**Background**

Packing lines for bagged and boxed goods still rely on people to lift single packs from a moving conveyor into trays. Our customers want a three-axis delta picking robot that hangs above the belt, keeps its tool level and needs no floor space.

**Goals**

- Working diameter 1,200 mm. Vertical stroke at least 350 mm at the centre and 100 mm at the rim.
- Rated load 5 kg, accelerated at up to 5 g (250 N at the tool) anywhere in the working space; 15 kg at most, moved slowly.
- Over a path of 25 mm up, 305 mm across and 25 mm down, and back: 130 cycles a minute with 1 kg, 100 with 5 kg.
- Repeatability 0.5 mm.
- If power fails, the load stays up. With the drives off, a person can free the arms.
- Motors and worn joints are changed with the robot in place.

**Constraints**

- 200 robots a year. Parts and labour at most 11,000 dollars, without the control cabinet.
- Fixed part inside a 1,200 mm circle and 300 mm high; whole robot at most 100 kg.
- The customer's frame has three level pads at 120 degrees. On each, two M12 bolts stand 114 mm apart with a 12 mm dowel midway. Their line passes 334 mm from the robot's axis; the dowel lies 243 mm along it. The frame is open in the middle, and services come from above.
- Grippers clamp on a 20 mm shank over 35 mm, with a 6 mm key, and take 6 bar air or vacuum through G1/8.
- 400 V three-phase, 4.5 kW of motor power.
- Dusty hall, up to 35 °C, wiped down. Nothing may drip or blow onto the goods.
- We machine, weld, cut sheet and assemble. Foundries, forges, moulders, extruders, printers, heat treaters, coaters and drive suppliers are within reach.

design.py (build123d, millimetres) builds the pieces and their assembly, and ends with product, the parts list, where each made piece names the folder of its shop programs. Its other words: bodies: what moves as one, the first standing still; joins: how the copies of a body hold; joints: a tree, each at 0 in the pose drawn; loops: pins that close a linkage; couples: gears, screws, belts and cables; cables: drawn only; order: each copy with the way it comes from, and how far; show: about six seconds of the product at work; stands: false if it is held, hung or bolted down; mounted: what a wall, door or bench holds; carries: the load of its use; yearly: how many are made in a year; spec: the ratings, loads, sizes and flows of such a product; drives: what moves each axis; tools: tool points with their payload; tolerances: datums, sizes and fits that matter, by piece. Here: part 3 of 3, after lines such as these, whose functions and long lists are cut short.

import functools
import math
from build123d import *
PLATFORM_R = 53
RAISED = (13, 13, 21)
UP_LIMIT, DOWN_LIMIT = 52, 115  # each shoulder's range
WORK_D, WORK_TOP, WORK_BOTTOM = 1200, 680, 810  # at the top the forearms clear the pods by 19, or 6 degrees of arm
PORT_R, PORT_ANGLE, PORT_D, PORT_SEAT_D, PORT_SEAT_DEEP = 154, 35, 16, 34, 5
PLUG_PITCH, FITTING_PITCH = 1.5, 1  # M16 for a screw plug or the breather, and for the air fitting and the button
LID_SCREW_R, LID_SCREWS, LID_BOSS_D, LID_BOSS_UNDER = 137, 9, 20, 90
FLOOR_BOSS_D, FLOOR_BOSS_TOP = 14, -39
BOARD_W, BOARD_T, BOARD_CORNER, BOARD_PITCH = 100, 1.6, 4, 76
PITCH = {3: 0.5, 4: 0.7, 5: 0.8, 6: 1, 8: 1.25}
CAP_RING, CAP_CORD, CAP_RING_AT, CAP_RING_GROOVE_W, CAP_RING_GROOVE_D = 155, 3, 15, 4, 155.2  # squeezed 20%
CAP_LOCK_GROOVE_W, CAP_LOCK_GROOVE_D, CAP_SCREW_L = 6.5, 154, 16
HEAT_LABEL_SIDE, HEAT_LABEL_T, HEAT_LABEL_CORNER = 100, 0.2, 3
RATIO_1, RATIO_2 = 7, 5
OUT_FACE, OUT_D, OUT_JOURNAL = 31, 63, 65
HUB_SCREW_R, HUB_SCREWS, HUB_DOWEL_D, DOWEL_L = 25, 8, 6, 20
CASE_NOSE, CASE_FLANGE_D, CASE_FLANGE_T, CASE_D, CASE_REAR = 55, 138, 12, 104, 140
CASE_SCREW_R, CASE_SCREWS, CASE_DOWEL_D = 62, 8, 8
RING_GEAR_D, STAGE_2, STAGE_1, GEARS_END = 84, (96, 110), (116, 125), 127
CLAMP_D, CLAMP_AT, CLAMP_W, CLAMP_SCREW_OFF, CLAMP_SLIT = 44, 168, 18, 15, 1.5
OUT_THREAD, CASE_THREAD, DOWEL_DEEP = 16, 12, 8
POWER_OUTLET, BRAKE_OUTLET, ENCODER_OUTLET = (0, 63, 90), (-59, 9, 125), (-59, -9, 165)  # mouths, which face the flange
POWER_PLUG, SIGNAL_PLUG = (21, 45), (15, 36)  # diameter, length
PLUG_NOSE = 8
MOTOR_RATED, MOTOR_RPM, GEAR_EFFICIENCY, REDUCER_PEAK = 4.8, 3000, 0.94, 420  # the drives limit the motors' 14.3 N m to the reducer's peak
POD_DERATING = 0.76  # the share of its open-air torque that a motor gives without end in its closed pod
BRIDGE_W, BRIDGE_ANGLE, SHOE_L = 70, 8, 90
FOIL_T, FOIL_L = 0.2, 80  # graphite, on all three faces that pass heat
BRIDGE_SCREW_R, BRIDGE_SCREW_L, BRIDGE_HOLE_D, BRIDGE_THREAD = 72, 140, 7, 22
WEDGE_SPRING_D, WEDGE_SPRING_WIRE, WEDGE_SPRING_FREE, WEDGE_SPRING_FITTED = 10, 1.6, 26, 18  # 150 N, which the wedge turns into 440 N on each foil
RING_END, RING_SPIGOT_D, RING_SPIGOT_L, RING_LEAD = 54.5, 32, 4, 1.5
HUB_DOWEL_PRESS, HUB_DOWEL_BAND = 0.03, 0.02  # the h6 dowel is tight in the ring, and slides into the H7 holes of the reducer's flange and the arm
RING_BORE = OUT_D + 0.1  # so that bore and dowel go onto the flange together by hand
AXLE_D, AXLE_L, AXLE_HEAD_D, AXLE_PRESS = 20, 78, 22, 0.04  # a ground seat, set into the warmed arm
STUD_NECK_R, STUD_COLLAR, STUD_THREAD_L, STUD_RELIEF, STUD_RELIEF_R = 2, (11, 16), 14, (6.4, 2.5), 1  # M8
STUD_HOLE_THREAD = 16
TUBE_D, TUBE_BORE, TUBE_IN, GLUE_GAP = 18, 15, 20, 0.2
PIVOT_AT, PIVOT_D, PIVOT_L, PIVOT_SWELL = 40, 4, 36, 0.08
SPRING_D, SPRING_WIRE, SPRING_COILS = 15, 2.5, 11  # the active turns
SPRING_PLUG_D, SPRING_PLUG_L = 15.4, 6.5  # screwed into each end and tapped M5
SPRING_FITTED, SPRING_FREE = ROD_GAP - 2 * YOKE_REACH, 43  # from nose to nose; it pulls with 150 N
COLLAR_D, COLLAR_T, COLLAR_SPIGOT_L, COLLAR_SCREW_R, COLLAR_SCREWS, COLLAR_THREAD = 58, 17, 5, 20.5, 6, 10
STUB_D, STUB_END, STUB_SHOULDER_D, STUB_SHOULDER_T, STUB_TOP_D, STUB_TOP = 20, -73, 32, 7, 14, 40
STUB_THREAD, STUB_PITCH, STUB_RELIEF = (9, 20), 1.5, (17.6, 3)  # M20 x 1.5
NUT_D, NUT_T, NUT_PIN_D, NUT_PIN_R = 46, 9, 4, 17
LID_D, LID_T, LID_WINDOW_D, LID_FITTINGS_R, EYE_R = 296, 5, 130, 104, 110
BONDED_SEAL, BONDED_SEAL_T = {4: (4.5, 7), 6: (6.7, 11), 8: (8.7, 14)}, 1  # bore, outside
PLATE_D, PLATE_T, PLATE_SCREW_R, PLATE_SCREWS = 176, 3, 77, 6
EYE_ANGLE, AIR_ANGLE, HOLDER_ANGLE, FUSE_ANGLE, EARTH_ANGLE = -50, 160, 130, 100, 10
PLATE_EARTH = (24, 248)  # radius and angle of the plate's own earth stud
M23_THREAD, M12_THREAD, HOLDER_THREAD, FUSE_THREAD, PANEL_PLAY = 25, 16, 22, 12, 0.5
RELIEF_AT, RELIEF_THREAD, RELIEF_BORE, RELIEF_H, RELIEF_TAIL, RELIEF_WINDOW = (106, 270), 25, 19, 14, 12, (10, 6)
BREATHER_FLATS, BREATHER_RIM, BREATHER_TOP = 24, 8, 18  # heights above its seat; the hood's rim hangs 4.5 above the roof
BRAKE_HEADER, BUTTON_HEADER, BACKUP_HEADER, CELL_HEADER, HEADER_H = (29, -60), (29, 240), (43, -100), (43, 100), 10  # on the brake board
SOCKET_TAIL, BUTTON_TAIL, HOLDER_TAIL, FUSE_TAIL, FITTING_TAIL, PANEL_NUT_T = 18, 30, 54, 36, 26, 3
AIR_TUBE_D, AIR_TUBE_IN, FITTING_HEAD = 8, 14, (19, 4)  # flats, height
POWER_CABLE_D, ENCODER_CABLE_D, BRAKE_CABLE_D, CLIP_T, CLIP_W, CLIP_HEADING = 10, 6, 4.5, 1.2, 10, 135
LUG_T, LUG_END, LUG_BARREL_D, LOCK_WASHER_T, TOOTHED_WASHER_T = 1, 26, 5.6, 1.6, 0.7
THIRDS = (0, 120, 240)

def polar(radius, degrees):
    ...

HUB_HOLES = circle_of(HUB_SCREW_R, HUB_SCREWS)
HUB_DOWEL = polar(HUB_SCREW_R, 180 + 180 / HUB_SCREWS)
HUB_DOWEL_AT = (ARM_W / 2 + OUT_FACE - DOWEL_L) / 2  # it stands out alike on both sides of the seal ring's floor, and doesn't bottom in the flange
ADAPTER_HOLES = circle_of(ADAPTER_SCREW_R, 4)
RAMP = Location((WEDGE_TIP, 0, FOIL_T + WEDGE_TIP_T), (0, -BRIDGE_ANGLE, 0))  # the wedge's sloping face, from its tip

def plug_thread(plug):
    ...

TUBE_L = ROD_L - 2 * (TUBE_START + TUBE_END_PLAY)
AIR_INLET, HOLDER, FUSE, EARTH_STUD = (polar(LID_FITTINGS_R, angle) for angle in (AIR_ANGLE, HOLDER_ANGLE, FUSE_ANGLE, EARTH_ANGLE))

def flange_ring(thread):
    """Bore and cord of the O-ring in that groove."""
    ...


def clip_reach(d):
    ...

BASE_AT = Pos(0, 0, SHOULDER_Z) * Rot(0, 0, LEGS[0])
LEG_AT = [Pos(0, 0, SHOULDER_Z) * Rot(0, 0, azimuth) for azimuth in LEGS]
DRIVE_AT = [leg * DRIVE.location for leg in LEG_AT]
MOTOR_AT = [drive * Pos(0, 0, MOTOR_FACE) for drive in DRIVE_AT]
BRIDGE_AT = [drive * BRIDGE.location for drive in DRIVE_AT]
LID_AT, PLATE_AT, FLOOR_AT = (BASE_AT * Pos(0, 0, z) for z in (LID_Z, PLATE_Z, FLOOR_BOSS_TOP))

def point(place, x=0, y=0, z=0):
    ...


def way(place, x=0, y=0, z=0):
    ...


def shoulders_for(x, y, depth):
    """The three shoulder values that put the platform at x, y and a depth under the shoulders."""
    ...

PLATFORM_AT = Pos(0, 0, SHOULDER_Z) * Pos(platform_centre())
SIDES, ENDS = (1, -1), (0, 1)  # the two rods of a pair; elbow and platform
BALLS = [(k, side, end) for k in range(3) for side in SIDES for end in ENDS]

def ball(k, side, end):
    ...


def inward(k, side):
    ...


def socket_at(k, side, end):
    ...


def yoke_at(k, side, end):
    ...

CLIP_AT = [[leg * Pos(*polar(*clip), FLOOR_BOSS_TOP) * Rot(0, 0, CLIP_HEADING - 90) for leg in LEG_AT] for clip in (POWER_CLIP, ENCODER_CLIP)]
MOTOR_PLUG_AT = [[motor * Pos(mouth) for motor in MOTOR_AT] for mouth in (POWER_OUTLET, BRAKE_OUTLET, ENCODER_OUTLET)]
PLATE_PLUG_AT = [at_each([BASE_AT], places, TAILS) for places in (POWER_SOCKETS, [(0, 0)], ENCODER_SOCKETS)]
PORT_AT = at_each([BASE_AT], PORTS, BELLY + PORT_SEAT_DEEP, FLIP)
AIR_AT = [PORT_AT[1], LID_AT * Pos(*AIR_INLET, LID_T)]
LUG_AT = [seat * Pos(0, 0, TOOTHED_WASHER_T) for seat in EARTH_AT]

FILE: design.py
# ================================================================ The product

SERVO = "AC servo motor 1.5 kW 400 V, 4.8 N m, 3000 rpm (5000 at most), 100 mm flange, with 24 V 12 W 8 N m brake, winding thermistor and 17-bit absolute encoder"
REDUCER = "planetary reducer 35:1, two stages, 100 mm pilot, flange output, 160 N m rated, 420 N m peak, 3 arcmin"
CELL_HOLDER = "sealed panel holder for one AA cell, M22, with screw cap"
LOCKED = "with locking patch"
RATIO = RATIO_1 * RATIO_2
UP, DOWN = [0, 0, 1], [0, 0, -1]


def thread(d, start, end, male=False, pitch=None):
    return {"male": male, "d": d, "pitch": pitch or PITCH[d], "from": list(start), "to": list(end)}


def threads_along_z(d, places, start, end, male=False, pitch=None):
    return [thread(d, (x, y, start), (x, y, end), male, pitch) for x, y in places]


def axial(d, start, end, male=False, pitch=None):
    return threads_along_z(d, [(0, 0)], start, end, male, pitch)


def outlet_thread(mouth, plug):
    return threads_along_z(plug_thread(plug), [mouth[:2]], mouth[2], mouth[2] + PLUG_NOSE + 1, pitch=1)


def made(folder, material, finish, **more):
    return {"folder": folder, "material": material, "finish": finish, **more}


def bought(name, material, finish, grams, **more):
    return {"bought": name, "material": material, "finish": finish, "grams": grams, **more}


def feed_through(name, d, plug, grams):
    inner = axial(plug_thread(plug), -SOCKET_TAIL, PLUG_NOSE + 1 - SOCKET_TAIL, pitch=1)
    return bought(f"sealed keyed panel feed-through connector {name}, IP67, with a flat for a D-hole", "brass", "nickel", grams, threads=axial(d, 4 - SOCKET_TAIL, 0, True, 1.5) + inner)


def panel_nut(d, pitch, grams, kind="hex"):
    return bought(f"{kind} lock nut M{d}x{pitch}", "brass", "nickel", grams, threads=axial(d, 0, PANEL_NUT_T, pitch=pitch))


ALUMINIUM, STEEL = "aluminium 6061-T6", "alloy steel 42CrMo4"
PIECES = {
    "Base": made("base", "aluminium A356", "white paint"),
    "Pod cap": made("pod_cap", ALUMINIUM, "#4f494d anodised aluminium"),
    "Motor adapter": made("motor_adapter", ALUMINIUM, "aluminium"),
    "Heat shoe": made("heat_shoe", ALUMINIUM, "aluminium"),
    "Heat wedge": made("heat_wedge", ALUMINIUM, "aluminium"),
    "Seal ring": made("seal_ring", "stainless steel 420", "stainless steel"),
    "Upper arm": made("upper_arm", ALUMINIUM, "aluminium"),
    "Elbow axle": made("elbow_axle", "aluminium 7075-T6", "aluminium", threads=axial(8, AXLE_L / 2, AXLE_L / 2 - STUD_HOLE_THREAD) + axial(8, -AXLE_L / 2, STUD_HOLE_THREAD - AXLE_L / 2)),
    "Ball stud": made("ball_stud", "stainless steel 420", "stainless steel", threads=axial(8, STUD_COLLAR[1] + STUD_RELIEF[1], STUD_COLLAR[1] + STUD_THREAD_L, True)),
    "Socket": made("socket", "aluminium 7075-T6", "aluminium"),
    "Liner": made("liner", "acetal (POM)", "black plastic"),
    "Yoke": made("yoke", "stainless steel 304", "stainless steel"),
    "Yoke bush": made("yoke_bush", "acetal (POM)", "white plastic"),
    "Platform": made("platform", ALUMINIUM, "aluminium", threads=[
        thread(8, *(Vector(PLATFORM_R, side * t).rotate(Axis.Z, turn) for t in (AXLE_L / 2, AXLE_L / 2 - STUD_HOLE_THREAD))) for turn in THIRDS for side in SIDES]),
    "Tool collar": made("tool_collar", ALUMINIUM, "aluminium"),
    "Tool stub": made("tool_stub", "stainless steel 303", "stainless steel", threads=axial(STUB_D, *STUB_THREAD, True, STUB_PITCH)),
    "Stub nut": made("stub_nut", ALUMINIUM, "aluminium", threads=axial(STUB_D, 0, NUT_T, pitch=STUB_PITCH)),
    "Lid": made("lid", "aluminium 5052-H32", "white paint"),
    "Lid gasket": made("lid_gasket", "foam", "black rubber"),
    "Connector plate": made("connector_plate", "aluminium 5052-H32", "aluminium"),
    "Plate gasket": made("plate_gasket", "foam", "black rubber"),
    "Brake board": made("brake_board", "FR4", "green plastic"),
    "Reducer case": bought(REDUCER, STEEL, "blackened steel", 2300, threads=threads_along_z(6, ADAPTER_HOLES, CASE_REAR, CASE_REAR - CASE_THREAD)),
    "Reducer output": bought(REDUCER, STEEL, "steel", 1600, threads=threads_along_z(8, HUB_HOLES, OUT_FACE, OUT_FACE + OUT_THREAD)),
    "Reducer carrier": bought(REDUCER, STEEL, "steel", 400),

    "Reducer input": bought(REDUCER, STEEL, "steel", 260, threads=[thread(6, (CLAMP_SCREW_OFF, -CLAMP_SLIT / 2, CLAMP_AT), (CLAMP_SCREW_OFF, -15, CLAMP_AT))]),
    "Output bearing outer ring": bought(REDUCER, "bearing steel 100Cr6", "steel", 130),
    "Output bearing inner ring": bought(REDUCER, "bearing steel 100Cr6", "steel", 70),
    "Input bearing outer ring": bought(REDUCER, "bearing steel 100Cr6", "steel", 28),
    "Input bearing inner ring": bought(REDUCER, "bearing steel 100Cr6", "steel", 14),
    "Motor frame": bought(SERVO, "aluminium A380", "black paint", 1400, threads=outlet_thread(POWER_OUTLET, POWER_PLUG) + outlet_thread(BRAKE_OUTLET, SIGNAL_PLUG)),
    "Motor stator": bought(SERVO, "electrical steel M270-35A", "copper", 2200),
    "Motor rotor": bought(SERVO, "steel C45", "steel", 1250),
    "Front bearing outer ring": bought(SERVO, "bearing steel 100Cr6", "steel", 75),
    "Front bearing inner ring": bought(SERVO, "bearing steel 100Cr6", "steel", 31),
    "Rear bearing outer ring": bought(SERVO, "bearing steel 100Cr6", "steel", 32),
    "Rear bearing inner ring": bought(SERVO, "bearing steel 100Cr6", "steel", 13),
    "Motor brake": bought(SERVO, "mild steel S235", "zinc steel", 750),
    "Encoder": bought(SERVO, "aluminium A380", "aluminium", 50),
    "Encoder board": bought(SERVO, "FR4", "green plastic", 10),
    "Encoder cover": bought(SERVO, "aluminium A380", "black paint", 220, threads=outlet_thread(ENCODER_OUTLET, SIGNAL_PLUG)),
    "Power plug": bought("keyed motor power plug M16, 4 pins, 630 V 16 A", "brass", "nickel", 45, threads=axial(plug_thread(POWER_PLUG), 0, PLUG_NOSE, True, 1)),
    "Brake plug": bought("keyed cable plug M12 A, 3 pins, 250 V 4 A", "brass", "black plastic", 18, threads=axial(plug_thread(SIGNAL_PLUG), 0, PLUG_NOSE, True, 1)),
    "Brake supply plug": bought("keyed cable plug M12 A, 12 pins, 30 V 1.5 A", "brass", "black plastic", 20, threads=axial(plug_thread(SIGNAL_PLUG), 0, PLUG_NOSE, True, 1)),
    "Encoder plug": bought("keyed cable plug M12 A, 8 pins, shielded, 30 V 2 A", "brass", "nickel", 22, threads=axial(plug_thread(SIGNAL_PLUG), 0, PLUG_NOSE, True, 1)),
    **{name: bought(f"self-adhesive graphite thermal foil {FOIL_T} mm, 7 W/m K through, cut to {BRIDGE_W} x {length}", "graphite", "dark grey plastic", grams)
       for name, length, grams in (("Shoe foil", SHOE_L, 1.9), ("Wedge foil", FOIL_L, 1.7))},
    "Wedge spring": bought(f"compression spring, wire {WEDGE_SPRING_WIRE}, {WEDGE_SPRING_D} outside, 6 active coils, ground ends, {WEDGE_SPRING_FREE} free, {WEDGE_SPRING_FITTED} fitted, 18.6 N/mm",
                           "spring steel", "zinc steel", 3),
    "Shaft seal": bought("rotary shaft seal 80 x 100 x 10, type A, nbr", "rubber", "black rubber", 62),
    "Cap O-ring": {"bought": f"ORING {CAP_RING}x{CAP_CORD}", "material": "rubber NBR"},
    "Heat label": bought(f"self-adhesive warning label, hot surface, ISO 7010 W017, aluminium foil, {HEAT_LABEL_SIDE} mm side", "aluminium 1050-H14", "#f5c400 paint", 2.3),
    "Forearm tube": bought(f"roll-wrapped carbon fibre tube {TUBE_D} x {TUBE_BORE}, ground outside, cut to {TUBE_L:g} mm", "carbon fibre", "black plastic", 95),
    "Spring": bought(f"tension spring with screwed-in M5 end plugs, wire {SPRING_WIRE}, {SPRING_D} outside, {SPRING_FREE} free, {SPRING_FITTED} fitted, 40 N + 15.9 N/mm", "stainless spring steel 301", "stainless steel", 33,
                     threads=axial(5, 0, SPRING_PLUG_L) + axial(5, SPRING_FITTED, SPRING_FITTED - SPRING_PLUG_L)),
    **{name: bought(f"hardened dowel pin {d} {fit} x {DOWEL_L}, steel, ISO 8734", "hardened steel, 60 HRC", "ground steel", grams)
       for name, d, fit, grams in (("Hub dowel", HUB_DOWEL_D, "h6", 4.4), ("Reducer dowel", CASE_DOWEL_D, "m6", 7.9))},
    "Pivot pin": bought(f"centre-grooved pin ISO 8742 {PIVOT_D} x {PIVOT_L}, stainless", "stainless steel 303", "stainless steel", 3.5),
    "Port plug": bought("screw plug DIN908 M16x1.5, steel, hexagon socket 8", "mild steel S235", "zinc steel", 22, threads=axial(PORT_D, -2.25, -12, True, PLUG_PITCH)),
    "Port sealing ring": bought("flat sealing ring DIN 7603 16 x 20 x 1.5, aluminium, for M16", "aluminium 1050-H14", "aluminium", 0.5),
    "Stub key": bought("parallel key DIN6885 A 6 x 6 x 14, steel C45", "steel C45", "bright steel", 3.6),
    "Lifting eye": bought("eye bolt DIN580 M8, 140 kg, stainless A2", "stainless steel 304", "stainless steel", 47, threads=axial(8, -13, 0, True)),
    "Power inlet": feed_through("M23 to M16, 3 poles and earth on the shell, 630 V 16 A", M23_THREAD, POWER_PLUG, 60),
    "Encoder connector": feed_through("M12 A, 8 pins, 30 V 2 A", M12_THREAD, SIGNAL_PLUG, 20),
    "Brake connector": feed_through("M12 A, 12 pins, 30 V 1.5 A", M12_THREAD, SIGNAL_PLUG, 20),
    "Brake release button": bought("sealed push button M16 x 1, flush, one make and one break contact, 36 V 3 A", "stainless steel 304", "stainless steel", 20, threads=axial(PORT_D, -16, 0, True, FITTING_PITCH)),
    "Air fitting": bought("sealed bulkhead push-in fitting M16 x 1, G1/8 female to 8 mm tube, vacuum to 10 bar", "brass", "nickel", 30, threads=axial(PORT_D, -16, 0, True, FITTING_PITCH)),
    "Air fitting nut": panel_nut(PORT_D, FITTING_PITCH, 3),
    "Cell holder": bought(CELL_HOLDER, "PA6", "black plastic", 14, threads=axial(HOLDER_THREAD, -14, 0, True, 1) + axial(18, -2, 6, pitch=1)),
    "Cell cap": bought("screw cap M18 of the cell holder", "PA6", "black plastic", 5, threads=axial(18, -1, 6, True, 1)),
    "Backup cell": bought("primary cell ER14505, 3.6 V 2.4 Ah, AA size", "stainless steel 304", "blue plastic", 18),
    "Cell fuse holder": bought("sealed panel fuse holder M12 x 1, with a 5 x 20 fuse of 100 mA", "PA6", "black plastic", 7, threads=axial(FUSE_THREAD, -12, 0, True, 1)),
    "Fuse holder nut": panel_nut(FUSE_THREAD, 1, 1.5),
    **{name: bought("shim ring 8 x 14 x 1, stainless, DIN 988", "stainless steel 304", "stainless steel", 0.8) for name in ("Lid spacer", "Plate spacer")},
    "Earth lock washer": bought("spring lock washer M6, DIN 127 B, 6.1 x 11.8 x 1.6", "spring steel", "zinc steel", 0.9),
    "Earth toothed washer": bought("serrated lock washer M6, DIN 6798 A, 6.4 x 11 x 0.7", "spring steel", "zinc steel", 0.35),
    **{name: bought(f"bonded seal M{d}, {BONDED_SEAL[d][0]} x {BONDED_SEAL[d][1]} x {BONDED_SEAL_T}, nitrile", "mild steel S235", "zinc steel", grams)
       for name, d, grams in (("Plate screw seal", 4, 0.15), ("Earth stud seal", 6, 0.35), ("Eye seal", 8, 0.55))},
    "Power inlet nut": panel_nut(M23_THREAD, 1.5, 7, "serrated EMC"),
    "Connector nut": panel_nut(M12_THREAD, 1.5, 3, "serrated EMC"),
    **{name: {"bought": "ORING {}x{}".format(*flange_ring(d)), "material": "rubber NBR"}
       for name, d in (("Power inlet O-ring", M23_THREAD), ("Connector O-ring", M12_THREAD), ("Relief valve O-ring", RELIEF_THREAD))},
    "Relief valve": bought(f"enclosure pressure relief vent M{RELIEF_THREAD} x 1.5, bore {RELIEF_BORE}, opens at 0.05 bar, 2,000 l/min at 0.25 bar, IP67", "aluminium 6061-T6", "aluminium", 25,
                           threads=axial(RELIEF_THREAD, -RELIEF_TAIL, 0, True, 1.5)),
    "Relief valve nut": panel_nut(RELIEF_THREAD, 1.5, 7),
    "Breather": bought(f"membrane breather M16x1.5 with a hooded hexagon head {BREATHER_FLATS}, ePTFE, 2 l/min at 0.07 bar, IP67", "stainless steel 303", "stainless steel", 57, threads=axial(PORT_D, -2.25, -12, True, PLUG_PITCH)),
    "Cell holder nut": panel_nut(HOLDER_THREAD, 1, 5),
    "Power cable clip": bought("moulded cable clamp for a 10 mm cable, with an M4 eye", "PA6", "black plastic", 0.9),
    "Encoder cable clip": bought("moulded cable clamp for a 6 mm cable, with an M4 eye", "PA6", "black plastic", 0.6),
    "Earth lug": bought("bare cable lug DIN 46234 6-4, M6, 4 mm2", "copper", "tin", 2),
    # The drive's torque goes through friction, with a dowel behind it. Hub screws are tightened to 40 N m and hold 600 N m at a friction of 0.12;
    # reducer screws to 14, and hold 690; clamp screws to 17, adapter screws to 10, motor screws to 20.
    **{name: {"bought": size, "material": STEEL, "finish": "zinc steel"} for name, size in {
        "Hub screw": f"ISO4762 M8x30 12.9 zinc flake {LOCKED}", "Hub washer": "ISO7089 M8 300 HV", "Clamp screw": f"ISO4762 M6x16 12.9 zinc flake {LOCKED}",
        "Reducer screw": f"ISO4762 M6x25 12.9 zinc flake {LOCKED}", "Adapter screw": f"ISO4762 M6x20 8.8 {LOCKED}", "Motor screw": f"ISO4762 M8x25 8.8 {LOCKED}"}.items()},
    **{name: {"bought": size, "finish": "stainless steel"} for name, size in {
        "Wedge screw": f"ISO4762 M6x{BRIDGE_SCREW_L} {LOCKED}", "Cap set screw": f"ISO4026 M6x{CAP_SCREW_L} {LOCKED}", "Spring screw": f"ISO7380 M5x8 {LOCKED}", "Collar screw": f"ISO7380 M4x25 {LOCKED}",
        "Board screw": f"ISO4762 M3x8 {LOCKED}", "Clip washer": "ISO7089 M4", "Clip screw": f"ISO4762 M4x10 {LOCKED}", "Earth washer": "ISO7089 M6", "Earth screw": "ISO4762 M6x16",
        "Earth stud": "ISO4762 M6x30", "Earth nut": "ISO4032 M6", "Terminal washer": "ISO7089 M6", "Terminal nut": "ISO4032 M6",
        "Lid screw": f"ISO4762 M6x16 {LOCKED}", "Eye nut": "ISO4032 M8", "Plate screw": f"ISO4762 M4x10 {LOCKED}"}.items()},
}


def some(name, k, each=1):
    """The k-th set of a piece's copies, with so many to a set."""
    return [f"{name}-{k * each + n + 1}" for n in range(each)]


def one(name, k):
    return f"{name}-{k + 1}"


def put(copies, direction, travel):
    return {"put": [copies] if isinstance(copies, str) else copies, "from": list(direction), "travel": travel}


def rod_name(k, side):
    return f"rod {k + 1}{'a' if side > 0 else 'b'}"


def link_name(k, end):
    return f"{'lower' if end else 'upper'} spring link {k + 1}"


def on_ball(name, k, side, end):
    return one(name, BALLS.index((k, side, end)))


def tube_of(k, side):
    return one("Forearm tube", BALLS.index((k, side, 0)) // 2)


def bushes_of(k, side, end):
    return some("Yoke bush", BALLS.index((k, side, end)), 2)


BODIES = {"base": ["Base-1"], "platform": [
    "Platform-1", "Tool collar-1", "Tool stub-1", "Stub key-1", "Stub nut-1", *some("Collar screw", 0, COLLAR_SCREWS), *[on_ball("Ball stud", k, side, 1) for k in range(3) for side in SIDES]]}
JOINS, JOINTS, LOOPS, COUPLES, DRIVES = [], [], [], [], []
for k in range(3):
    n, axis, centre = k + 1, list(way(DRIVE_AT[k], z=1)), list(DRIVE_AT[k].position)
    BODIES[f"arm {n}"] = [*(one(name, k) for name in ("Upper arm", "Elbow axle", "Seal ring", "Hub dowel", "Reducer output")), *some("Output bearing inner ring", k, 2),
                          *some("Hub screw", k, HUB_SCREWS), *some("Hub washer", k, HUB_SCREWS), *(on_ball("Ball stud", k, side, 0) for side in SIDES)]
    BODIES[f"carrier {n}"] = [one("Reducer carrier", k)]
    BODIES[f"rotor {n}"] = [one(name, k) for name in ("Motor rotor", "Reducer input", "Clamp screw", "Input bearing inner ring", "Front bearing inner ring", "Rear bearing inner ring")]
    JOINS += [[one(a, k), one(b, k), how] for a, b, how in (("Elbow axle", "Upper arm", "press"), ("Hub dowel", "Seal ring", "press"),
                                                               ("Reducer dowel", "Reducer case", "press"), ("Reducer input", "Motor rotor", "clamp"))]
    JOINS += [[one("Shaft seal", k), "Base-1", "press"], [one("Heat label", k), one("Pod cap", k), "glue"], [one("Shoe foil", k), one("Heat shoe", k), "glue"], *([foil, one("Heat wedge", k), "glue"] for foil in some("Wedge foil", k, 2))]
    # The controller also keeps the platform inside its cylinder and cone, which bars some sums of the three ranges
    JOINTS += [{"name": f"shoulder {n}", "type": "hinge", "on": "base", "moves": f"arm {n}", "at": centre, "axis": axis, "range": [-DOWN_LIMIT - RAISED[k], UP_LIMIT - RAISED[k]]},
               {"name": f"carrier {n}", "type": "hinge", "on": "base", "moves": f"carrier {n}", "at": list(point(DRIVE_AT[k], z=STAGE_2[0])), "axis": axis},
               {"name": f"rotor {n}", "type": "hinge", "on": "base", "moves": f"rotor {n}", "at": list(MOTOR_AT[k].position), "axis": axis}]
    COUPLES += [{"follows": f"carrier {n}", "drive": f"shoulder {n}", "ratio": RATIO_2, "between": [one("Reducer carrier", k), one("Reducer output", k)], "unit": True},
                {"follows": f"rotor {n}", "drive": f"carrier {n}", "ratio": RATIO_1, "between": [one("Reducer input", k), one("Reducer carrier", k)], "unit": True}]
    # Rated 120 N m, on all three at once: a motor then loses 105 W, its brake 12 and its reducer 25. The casting sheds 13.8 W/K and stands at 66 C in a 35 C hall;
    # heat bridge, flange and air pass 7 W/K, so the frame and its encoder stay under 85 C. The drives hold their rms torque to that rating.
    # Over 25 / 305 / 25 mm at the centre, 1 kg at 150 cycles a minute asks 110 N m rms, 210 at the peak and 480 degrees a second; 5 kg at 120 cycles asks 105 rms.
    DRIVES += [{"joint": f"shoulder {n}", "by": [one("Motor stator", k), one("Motor rotor", k)], "rated": round(POD_DERATING * MOTOR_RATED * RATIO * GEAR_EFFICIENCY), "peak": REDUCER_PEAK,
                "speed": round(MOTOR_RPM * 6 / RATIO), "brake": True}]
    for side in SIDES:
        BODIES[rod_name(k, side)] = [tube_of(k, side), *(on_ball(name, k, side, end) for name in ("Socket", "Liner", "Pivot pin") for end in ENDS)]
        for end in ENDS:
            socket_copy = on_ball("Socket", k, side, end)
            JOINS += [[tube_of(k, side), socket_copy, "glue"], [on_ball("Liner", k, side, end), socket_copy, "press"], [on_ball("Pivot pin", k, side, end), socket_copy, "press"]]
        JOINTS += [{"name": rod_name(k, side).replace("rod", "elbow"), "type": "ball", "on": f"arm {n}", "moves": rod_name(k, side), "at": list(ball(k, side, 0)), "axis": axis}]
        if (k, side) != (0, 1):
            LOOPS += [{"type": "ball", "between": [rod_name(k, side), "platform"], "at": list(ball(k, side, 1)), "axis": list(way(socket_at(k, side, 1), z=1))}]
    for end in ENDS:
        spring_copy, pin_axis = one("Spring", 2 * k + end), list(way(socket_at(k, 1, end), y=1))
        # Two yokes and the spring screwed between them move as one link, since the spring's length is the same in every pose
        BODIES[link_name(k, end)] = [spring_copy, *(copy for side in SIDES for copy in (on_ball("Yoke", k, side, end), on_ball("Spring screw", k, side, end), *bushes_of(k, side, end)))]
        side = SIDES[end]  # the spring's pull on the yokes keeps the rods from spinning
        JOINTS += [{"name": link_name(k, end), "type": "hinge", "on": rod_name(k, side), "moves": link_name(k, end), "at": list(yoke_at(k, side, end).position), "axis": pin_axis}]
        LOOPS += [{"between": [link_name(k, end), rod_name(k, -side)], "at": list(yoke_at(k, -side, end).position), "axis": pin_axis}]
JOINTS += [{"name": "wrist", "type": "ball", "on": rod_name(0, 1), "moves": "platform", "at": list(ball(0, 1, 1)), "axis": list(way(DRIVE_AT[0], z=1))}]


def behind_cup(k, side):
    return way(socket_at(k, side, 0), x=-1)


def liner_step(k, side, end):
    """A liner is snapped over its ball by hand, before the socket closes it."""
    return put(on_ball("Liner", k, side, end), behind_cup(k, side), CUP_TRAVEL)


def bridge_steps(k):
    """Once the drive is screwed down, the shoe is laid in the saddle and the wedge slid over it; the screw is run in until the spring has its fitted length."""
    rear, (top_foil, ramp_foil) = way(DRIVE_AT[k], z=1), some("Wedge foil", k, 2)
    return [
        {"group": f"shoe {k + 1}", "steps": [{"put": [one("Heat shoe", k)]}, put(one("Shoe foil", k), DOWN, 20)]},
        {"put": [f"@shoe {k + 1}"], "path": [UP, list(rear * 210)]},
        {"group": f"wedge {k + 1}", "steps": [{"put": [one("Heat wedge", k)]}, put(top_foil, UP, 10), put(ramp_foil, way(BRIDGE_AT[k] * RAMP, z=1), 30)]},
        put(f"@wedge {k + 1}", rear, 200), put(one("Wedge spring", k), rear, 100), put(one("Wedge screw", k), rear, 230)]


def drive_steps(k):
    """One drive unit is built on the bench and slid into its pod on the adapter's foot, its leads ahead of it; seal, ring and arm follow from the front."""
    rear, front, n = way(DRIVE_AT[k], z=1), way(DRIVE_AT[k], z=-1), k + 1
    unit = lambda name: [copy for piece, entry in PIECES.items() if entry.get("bought") == name for copy in some(piece, k, 2 if piece.startswith("Output") else 1)]
    return [
        {"group": f"drive {n}", "steps": [
            {"put": unit(REDUCER)}, put(one("Reducer dowel", k), front, 25), put(one("Motor adapter", k), rear, 50), put(some("Adapter screw", k, 4), rear, 60), put(unit(SERVO), rear, 60),
            put(some("Motor screw", k, 4), rear, 200), put(one("Clamp screw", k), UP, 70), *(put(one(name, k), front, 12) for name in ("Power plug", "Brake plug", "Encoder plug"))]},
        put(f"@drive {n}", rear, 360), put(some("Reducer screw", k, CASE_SCREWS), rear, 340), put(one("Port sealing ring", n), UP, 20), put(one("Port plug", k) if k else "Breather-1", UP, 30),
        *bridge_steps(k),
        # The dowel is pressed into the ring on the bench, over an anvil in the ring's bore that also sets its depth.
        {"group": f"ring {n}", "steps": [{"put": [one("Seal ring", k)]}, put(one("Hub dowel", k), front, 30)]},
        put(one("Shaft seal", k), front, 40), put(f"@ring {n}", front, 50),
        {"group": f"arm {n}", "steps": [
            {"put": [one("Upper arm", k)]}, put(one("Elbow axle", k), front, 75), *(put(on_ball("Ball stud", k, side, 0), -inward(k, side), 20) for side in SIDES),
            *(liner_step(k, side, 0) for side in SIDES)]},
        put(f"@arm {n}", front, 30), put(some("Hub washer", k, HUB_SCREWS), front, 50), put(some("Hub screw", k, HUB_SCREWS), front, 80),
        {"group": f"cap {n}", "steps": [{"put": [one("Pod cap", k)]}, put(one("Cap O-ring", k), front, 25), put(one("Heat label", k), rear, 20)]},
        put(f"@cap {n}", rear, 30), put(one("Cap set screw", k), UP, 40)]


def link_steps(k, end):
    """A spring link: a yoke is screwed to each end of the spring and takes its bushes."""
    steps = [{"put": [one("Spring", 2 * k + end)]}]
    for side in SIDES:
        place, outward = socket_at(k, side, end), -inward(k, side)
        steps += [put(on_ball("Yoke", k, side, end), outward, 10), put(on_ball("Spring screw", k, side, end), outward, 50),
                  *({"put": [copy], "path": [list(way(place, y=-s) * 3), list(outward * 20)]} for copy, s in zip(bushes_of(k, side, end), SIDES))]
    return {"group": link_name(k, end), "steps": steps}


def pin_step(k, side, end):
    """The pivot pin goes in from the side away from the robot's axis."""
    axis = way(socket_at(k, side, end), y=1)
    return put(on_ball("Pivot pin", k, side, end), axis * math.copysign(1, axis.dot(way(LEG_AT[k], 1))), 40)


def rod_steps(k, side):
    """A forearm: the tube is bonded between its sockets; the first of a pair takes both spring links."""
    name, along = rod_name(k, side), way(socket_at(k, side, 0), z=1)
    links = [step for end in ENDS for step in (put(f"@{link_name(k, end)}", inward(k, side), 30), pin_step(k, side, end))] if side > 0 else []
    return {"group": name, "steps": [{"put": [tube_of(k, side)]}, put(on_ball("Socket", k, side, 0), -along, 25), put(on_ball("Socket", k, side, 1), along, 25), *links]}


def earth_steps(n, direction, travel):
    return [put(one(name, n), direction, travel) for name in ("Earth toothed washer", "Earth lug", "Earth washer", "Earth lock washer")]


def stud_steps(n):
    return [*earth_steps(n + 2, DOWN, 20), put(one("Earth stud", n), DOWN, 35), put(one("Earth stud seal", n), UP, 25), put(one("Earth nut", n), UP, 25)]


def ring_steps(copy, ring):
    """The O-ring goes over the thread into the flange's groove."""
    return {"group": f"sealed {copy}", "steps": [{"put": [copy]}, put(ring, DOWN, 25)]}


FEED_THROUGHS = [*some("Power inlet", 0, 3), *some("Encoder connector", 0, 3), "Brake connector-1"]
RODS, CUP_TRAVEL = [(k, side) for k in range(3) for side in SIDES], 14
ORDER = [
    {"put": ["Base-1"]}, put("Port sealing ring-1", DOWN, 20), put(["Port plug-1", "Air fitting-1", "Brake release button-1"], DOWN, 40),
    put("Brake board-1", UP, 180), put(some("Board screw", 0, 4), UP, 180), *(step for n in range(2) for step in earth_steps(n, UP, 180)), put(some("Earth screw", 0, 2), UP, 180),
    *(step for k in range(3) for step in drive_steps(k)),
    # The clips are opened, closed round the drives' leads and screwed down through the open hatch.
    put(some("Power cable clip", 0, 3) + some("Encoder cable clip", 0, 3), UP, 180), put(some("Clip washer", 0, 6), UP, 180), put(some("Clip screw", 0, 6), UP, 180),
    ring_steps("Relief valve-1", "Relief valve O-ring-1"),
    {"group": "lid", "steps": [
        {"put": ["Lid-1"]}, put(some("Eye seal", 0, 3), UP, 20), put([*some("Lifting eye", 0, 3), "Air fitting-2", "Cell holder-1", "Cell fuse holder-1"], UP, 60), put("@sealed Relief valve-1", UP, 20),
        put([*some("Eye nut", 0, 3), "Air fitting nut-1", "Cell holder nut-1", "Fuse holder nut-1", "Relief valve nut-1"], DOWN, 60),
        *stud_steps(0), put("Terminal washer-1", UP, 20), put("Terminal washer-2", UP, 20), put("Terminal nut-1", UP, 20)]},
    put("Lid gasket-1", UP, 20), put(some("Lid spacer", 0, LID_SCREWS), UP, 20), put("@lid", UP, 70), put(some("Lid screw", 0, LID_SCREWS), UP, 25), put("Backup cell-1", UP, 65), put("Cell cap-1", UP, 15),
    # The air tube and the cell's lead are plugged in through the lid's window; the seven plugs are drawn up through it and mated under the lifted plate.
    *(ring_steps(*pair) for pair in zip(FEED_THROUGHS, some("Power inlet O-ring", 0, 3) + some("Connector O-ring", 0, 4))),
    {"group": "connector plate", "steps": [
        {"put": ["Connector plate-1"]}, *(put(f"@sealed {copy}", UP, 25) for copy in FEED_THROUGHS),
        put(some("Power inlet nut", 0, 3) + some("Connector nut", 0, 4), DOWN, 25), *stud_steps(1),
        put([*some("Power plug", 1, 3), *some("Encoder plug", 1, 3), "Brake supply plug-1"], DOWN, 15)]},
    put("Plate gasket-1", UP, 45), put(some("Plate spacer", 0, PLATE_SCREWS), UP, 20), put("@connector plate", UP, 100),
    put(some("Plate screw seal", 0, PLATE_SCREWS), UP, 20), put(some("Plate screw", 0, PLATE_SCREWS), UP, 20),
    {"group": "stub", "steps": [{"put": ["Tool stub-1"]}, put("Stub key-1", [1, 0, 0], 15)]},
    {"group": "platform", "steps": [
        {"put": ["Platform-1"]}, put("Tool collar-1", DOWN, 15), put(some("Collar screw", 0, COLLAR_SCREWS), DOWN, 30), put("@stub", DOWN, 75), put("Stub nut-1", UP, 35),
        *(put(on_ball("Ball stud", k, side, 1), -inward(k, side), 16) for k, side in RODS), *(liner_step(k, side, 1) for k, side in RODS)]},
    *(link_steps(k, end) for k in range(3) for end in ENDS), *(rod_steps(*rod) for rod in RODS),
    # Pliers press each socket over its liner.
    put(f"@{rod_name(0, 1)}", behind_cup(0, 1), CUP_TRAVEL), put("@platform", -behind_cup(0, 1), CUP_TRAVEL), *(put(f"@{rod_name(*rod)}", behind_cup(*rod), CUP_TRAVEL) for rod in RODS[1:]),
    # Pliers draw each open yoke over the second rod for its pin. To change a liner, a pair is spread by 12 mm: 340 N, and 700 MPa in the coils.
    *(pin_step(k, -1, end) for k in range(3) for end in ENDS),
]


def cable(d, finish, *through):
    return {"d": d, "finish": finish, "through": [["base", list(point(place, *at)), list(way(place, *heading))] for place, at, heading in through]}


def coil(place, centre, radius, start, end):
    """Points of a slack coil about an upright axis; start and end are (angle, height)."""
    sweep, rise = end[0] - start[0], end[1] - start[1]
    steps = math.ceil(abs(sweep) / 60)
    for n in range(steps + 1):
        x, y = polar(radius, start[0] + sweep * n / steps)
        yield place, (centre[0] + x, centre[1] + y, start[1] + rise * n / steps), (-y * math.radians(sweep), x * math.radians(sweep), rise)


HEADER_TOP = FLOOR_BOSS_TOP + BOARD_T + HEADER_H
# Every lead has a plug at both ends. Those to the connector plate have slack for it to lift 70 mm, so that they are unplugged above the lid;
# the earth straps' coils let plate and lid be set aside. With its heat bridge out, and its leads out of their clips and off the board, a motor slides out of its pod as far as its plugs.
AXIS, SMALL_COIL_R = (0, 0), 23
#   400 V motor power, 4.7 A rated and 14 A peak each: drive n > Power inlet-n > Power plug > 4 x 1.5 mm2 (U, V, W, earth) > Power plug > Motor stator-n.
#   24 V, 0.5 A each: brake output of drive n > Brake connector-1 > Brake supply plug-1 > Brake board-1 > 2 x 0.5 mm2 > Brake plug-n > Motor brake-n.
#   24 V, 1.5 A, backed by a battery in the cabinet and live only while the key switch there stands at "release", which also removes the drives' torque:
#     Brake connector-1 (two pins a pole) > fuse on Brake board-1 > Brake release button-1 > pulse timer and diodes on the board > all three brakes.
#   24 V, 10 mA: a cabinet input > Brake connector-1 > Brake board-1 > the button's break contact; while that is open, the drives stay off.
#   5 V, 0.15 A each, with the serial pair: drive n > Encoder connector-n > Encoder plug > 2 shielded pairs > Encoder plug > Encoder board-n.
#     The encoder also reports the winding's thermistor, and the drive slows or stops on it.
#   3.6 V, 0.1 mA: Backup cell-1 > a pair whose plus runs through Cell fuse holder-1 > a blocking diode and a resistor on Brake board-1 > a pair into each motor's Encoder plug.
#   On the board all 24 V plugs are latched Micro-Fit, the encoders' JST XH and the cell's JST PH, so that no lead fits a socket of the other voltage.
#   Earth: the power inlets' shells > the bare connector plate > Earth stud-2 > 4 mm2 > Earth screw-2 in the base > Earth screw-1 > 4 mm2 > Earth stud-1 in the lid,
#     whose second nut takes the site's earth lead. Each lug lies on a toothed washer, on a seat that is masked from the paint.
# The cabinet's two-channel stop button removes the drives' torque and drops their brake outputs, so that the brakes close.
# Air or vacuum: Air fitting-2 in the lid > 8 mm tube > Air fitting-1 in the belly; the gripper's own coiled hose hangs from there to the stub's upper port.
#   What leaks from the tube leaves the housing by Breather-1 and Relief valve-1.
CABLES = []
for k, leg in enumerate(LEG_AT):
    in_clip = lambda kind, d: [(CLIP_AT[kind][k], (-clip_reach(d), side * CLIP_W / 2, d / 2 + CLIP_T), (0, 1, 0)) for side in (-1, 1)]
    from_motor = lambda kind, plug, aside=0: (MOTOR_PLUG_AT[kind][k], (0, aside, -plug[1]), DOWN)
    to_plate = lambda kind, plug: (PLATE_PLUG_AT[kind][k], (0, 0, -plug[1]), UP)
    to_board = lambda header: (leg, (*polar(*header), HEADER_TOP), DOWN)
    CABLES += [
        cable(POWER_CABLE_D, "orange plastic", from_motor(0, POWER_PLUG), (leg, (170, -165, 60), (-8, 5, -2)), *in_clip(0, POWER_CABLE_D), (leg, (57, -53, -29), (-1, 7, 1)),
              *coil(leg, AXIS, 66, (-10, -22), (130, 0)), (leg, (*polar(55, 190), 18), (5, -8, 6)), to_plate(0, POWER_PLUG)),
        cable(ENCODER_CABLE_D, "green plastic", from_motor(2, SIGNAL_PLUG), (leg, (125, -225, -12), (-7, 7, -1)), *in_clip(1, ENCODER_CABLE_D), (leg, (2, -82, -26), (3, 7, 4)),
              *coil(leg, AXIS, 82, (-50, -8), (100, 28)), to_plate(2, SIGNAL_PLUG)),
        cable(BRAKE_CABLE_D, "grey plastic", from_motor(1, SIGNAL_PLUG), (leg, (135, -205, 16), (-6, 8, 1)), (leg, (*polar(70, -68), 40), (-3, 8, 0)), to_board(BRAKE_HEADER)),
        cable(2, "red plastic", from_motor(2, SIGNAL_PLUG, -4), (leg, (120, -232, -20), (-7, 7, 0)), (leg, (10, -110, 0), (-3, 8, 0)), to_board(BACKUP_HEADER))]
fuse_tag = lambda side: (LID_AT, (FUSE[0] + 2 * side, FUSE[1], LID_T - FUSE_TAIL))
CABLES += [
    cable(2, "red plastic", (LID_AT, (*HOLDER, LID_T - HOLDER_TAIL), DOWN), (BASE_AT, (*polar(LID_FITTINGS_R, HOLDER_ANGLE - 12), 45), (1, 0.5, 0)), (*fuse_tag(-1), UP)),
    cable(2, "red plastic", (*fuse_tag(1), DOWN), (BASE_AT, (*polar(80, FUSE_ANGLE), 50), (0, -1, -1)), (BASE_AT, (*polar(*CELL_HEADER), HEADER_TOP), DOWN)),
    cable(5.5, "grey plastic", (PLATE_PLUG_AT[1][0], (0, 0, -SIGNAL_PLUG[1]), DOWN), *coil(BASE_AT, (-11, 19), 20, (-20, 44), (260, -6)), (BASE_AT, (*AXIS, HEADER_TOP), DOWN)),
    cable(4.5, "black plastic", (PORT_AT[2], (0, 0, -BUTTON_TAIL), DOWN), (BASE_AT, (-5, -90, 20), (-2, 9, 0)), (BASE_AT, (*polar(*BUTTON_HEADER), HEADER_TOP), DOWN)),
    cable(AIR_TUBE_D, "blue plastic", (AIR_AT[1], (0, 0, AIR_TUBE_IN - FITTING_TAIL), DOWN), (AIR_AT[1], (0, 0, -FITTING_TAIL), DOWN),
          (AIR_AT[0], (0, 0, -FITTING_TAIL), UP), (AIR_AT[0], (0, 0, AIR_TUBE_IN - FITTING_TAIL), UP))]
barrel = lambda n, heading: (LUG_AT[n], (LUG_END, 0, LUG_BARREL_D / 2), (heading, 0, 0))
CABLES += [
    cable(4, "#b5c400 plastic", barrel(0, 1), *coil(LEG_AT[0], (110, -64), SMALL_COIL_R, (190, 9), (770, 60)), barrel(2, -1)),
    cable(4, "#b5c400 plastic", barrel(1, 1), *coil(LEG_AT[2], (110, -64), SMALL_COIL_R, (190, 9), (770, 60)), (BASE_AT, (*polar(70, PLATE_EARTH[1]), 92), (*polar(-1, PLATE_EARTH[1]), 2)), barrel(3, -1))]

STATIONS, STATION_R, PICK_LIFT = (210, 300, 30), WORK_D / 2 - 20, WORK_BOTTOM - WORK_TOP - 10
CENTRE = (0, 0, WORK_BOTTOM - PICK_LIFT)
PATH = [spot for azimuth in STATIONS for x, y in [polar(STATION_R, azimuth)] for spot in (CENTRE, *((x, y, WORK_BOTTOM - lift) for lift in (PICK_LIFT, 0, PICK_LIFT)))]

product = {
    "name": "Three-arm delta picking robot",
    "yearly": 200,
    "pieces": PIECES,
    "bodies": BODIES,
    "joins": JOINS,
    "joints": JOINTS,
    "loops": LOOPS,
    "couples": COUPLES,
    "drives": DRIVES,
    "tools": [{"on": "Tool stub-1", "at": list(point(PLATFORM_AT, z=STUB_END)), "payload_kg": 5}],
    "cables": CABLES,
    "order": ORDER,
    "tolerances": {"Seal ring": {"datums": [[0, 0, OUT_FACE], [RING_BORE / 2, 0, (OUT_FACE + RING_END) / 2]],
                                 "features": [{"at": [*HUB_DOWEL, HUB_DOWEL_AT + DOWEL_L / 2], "size": [-HUB_DOWEL_BAND / 2, HUB_DOWEL_BAND / 2]}]}},
    "show": [*({"move": shoulders_for(*spot), "seconds": 0.45} for spot in (*PATH, PATH[0])), {"move": {f"shoulder {k + 1}": 0 for k in range(3)}, "seconds": 0.4}],
    "stands": False,
    "mounted": ["Base-1"],
    "carries": [{"on": ["Tool stub-1"], "newtons": 150}],  # the greatest load, 15 kg
    "spec": {
        "grams": 80000,
        "volts": 400, "watts": 4500, "mates": [["Tool stub-1", "G1/8"]],
        "loads": [{"on": "Tool stub-1", "newtons": 250, "way": [1, 0, 0], "at": list(point(PLATFORM_AT, z=STUB_END))},  # the rated 5 kg at 5 g, within ROD_FORCE_LIMIT
                  {"joint": "shoulder 1", "newton_metres": REDUCER_PEAK}],
        "flows": [{"of": "air", "bar": 6, "in": list(point(PLATFORM_AT, z=STUB_TOP - 2)), "out": list(point(PLATFORM_AT, z=STUB_END + 2)), "bore": 6}]},  # to the gripper, through the stub
}
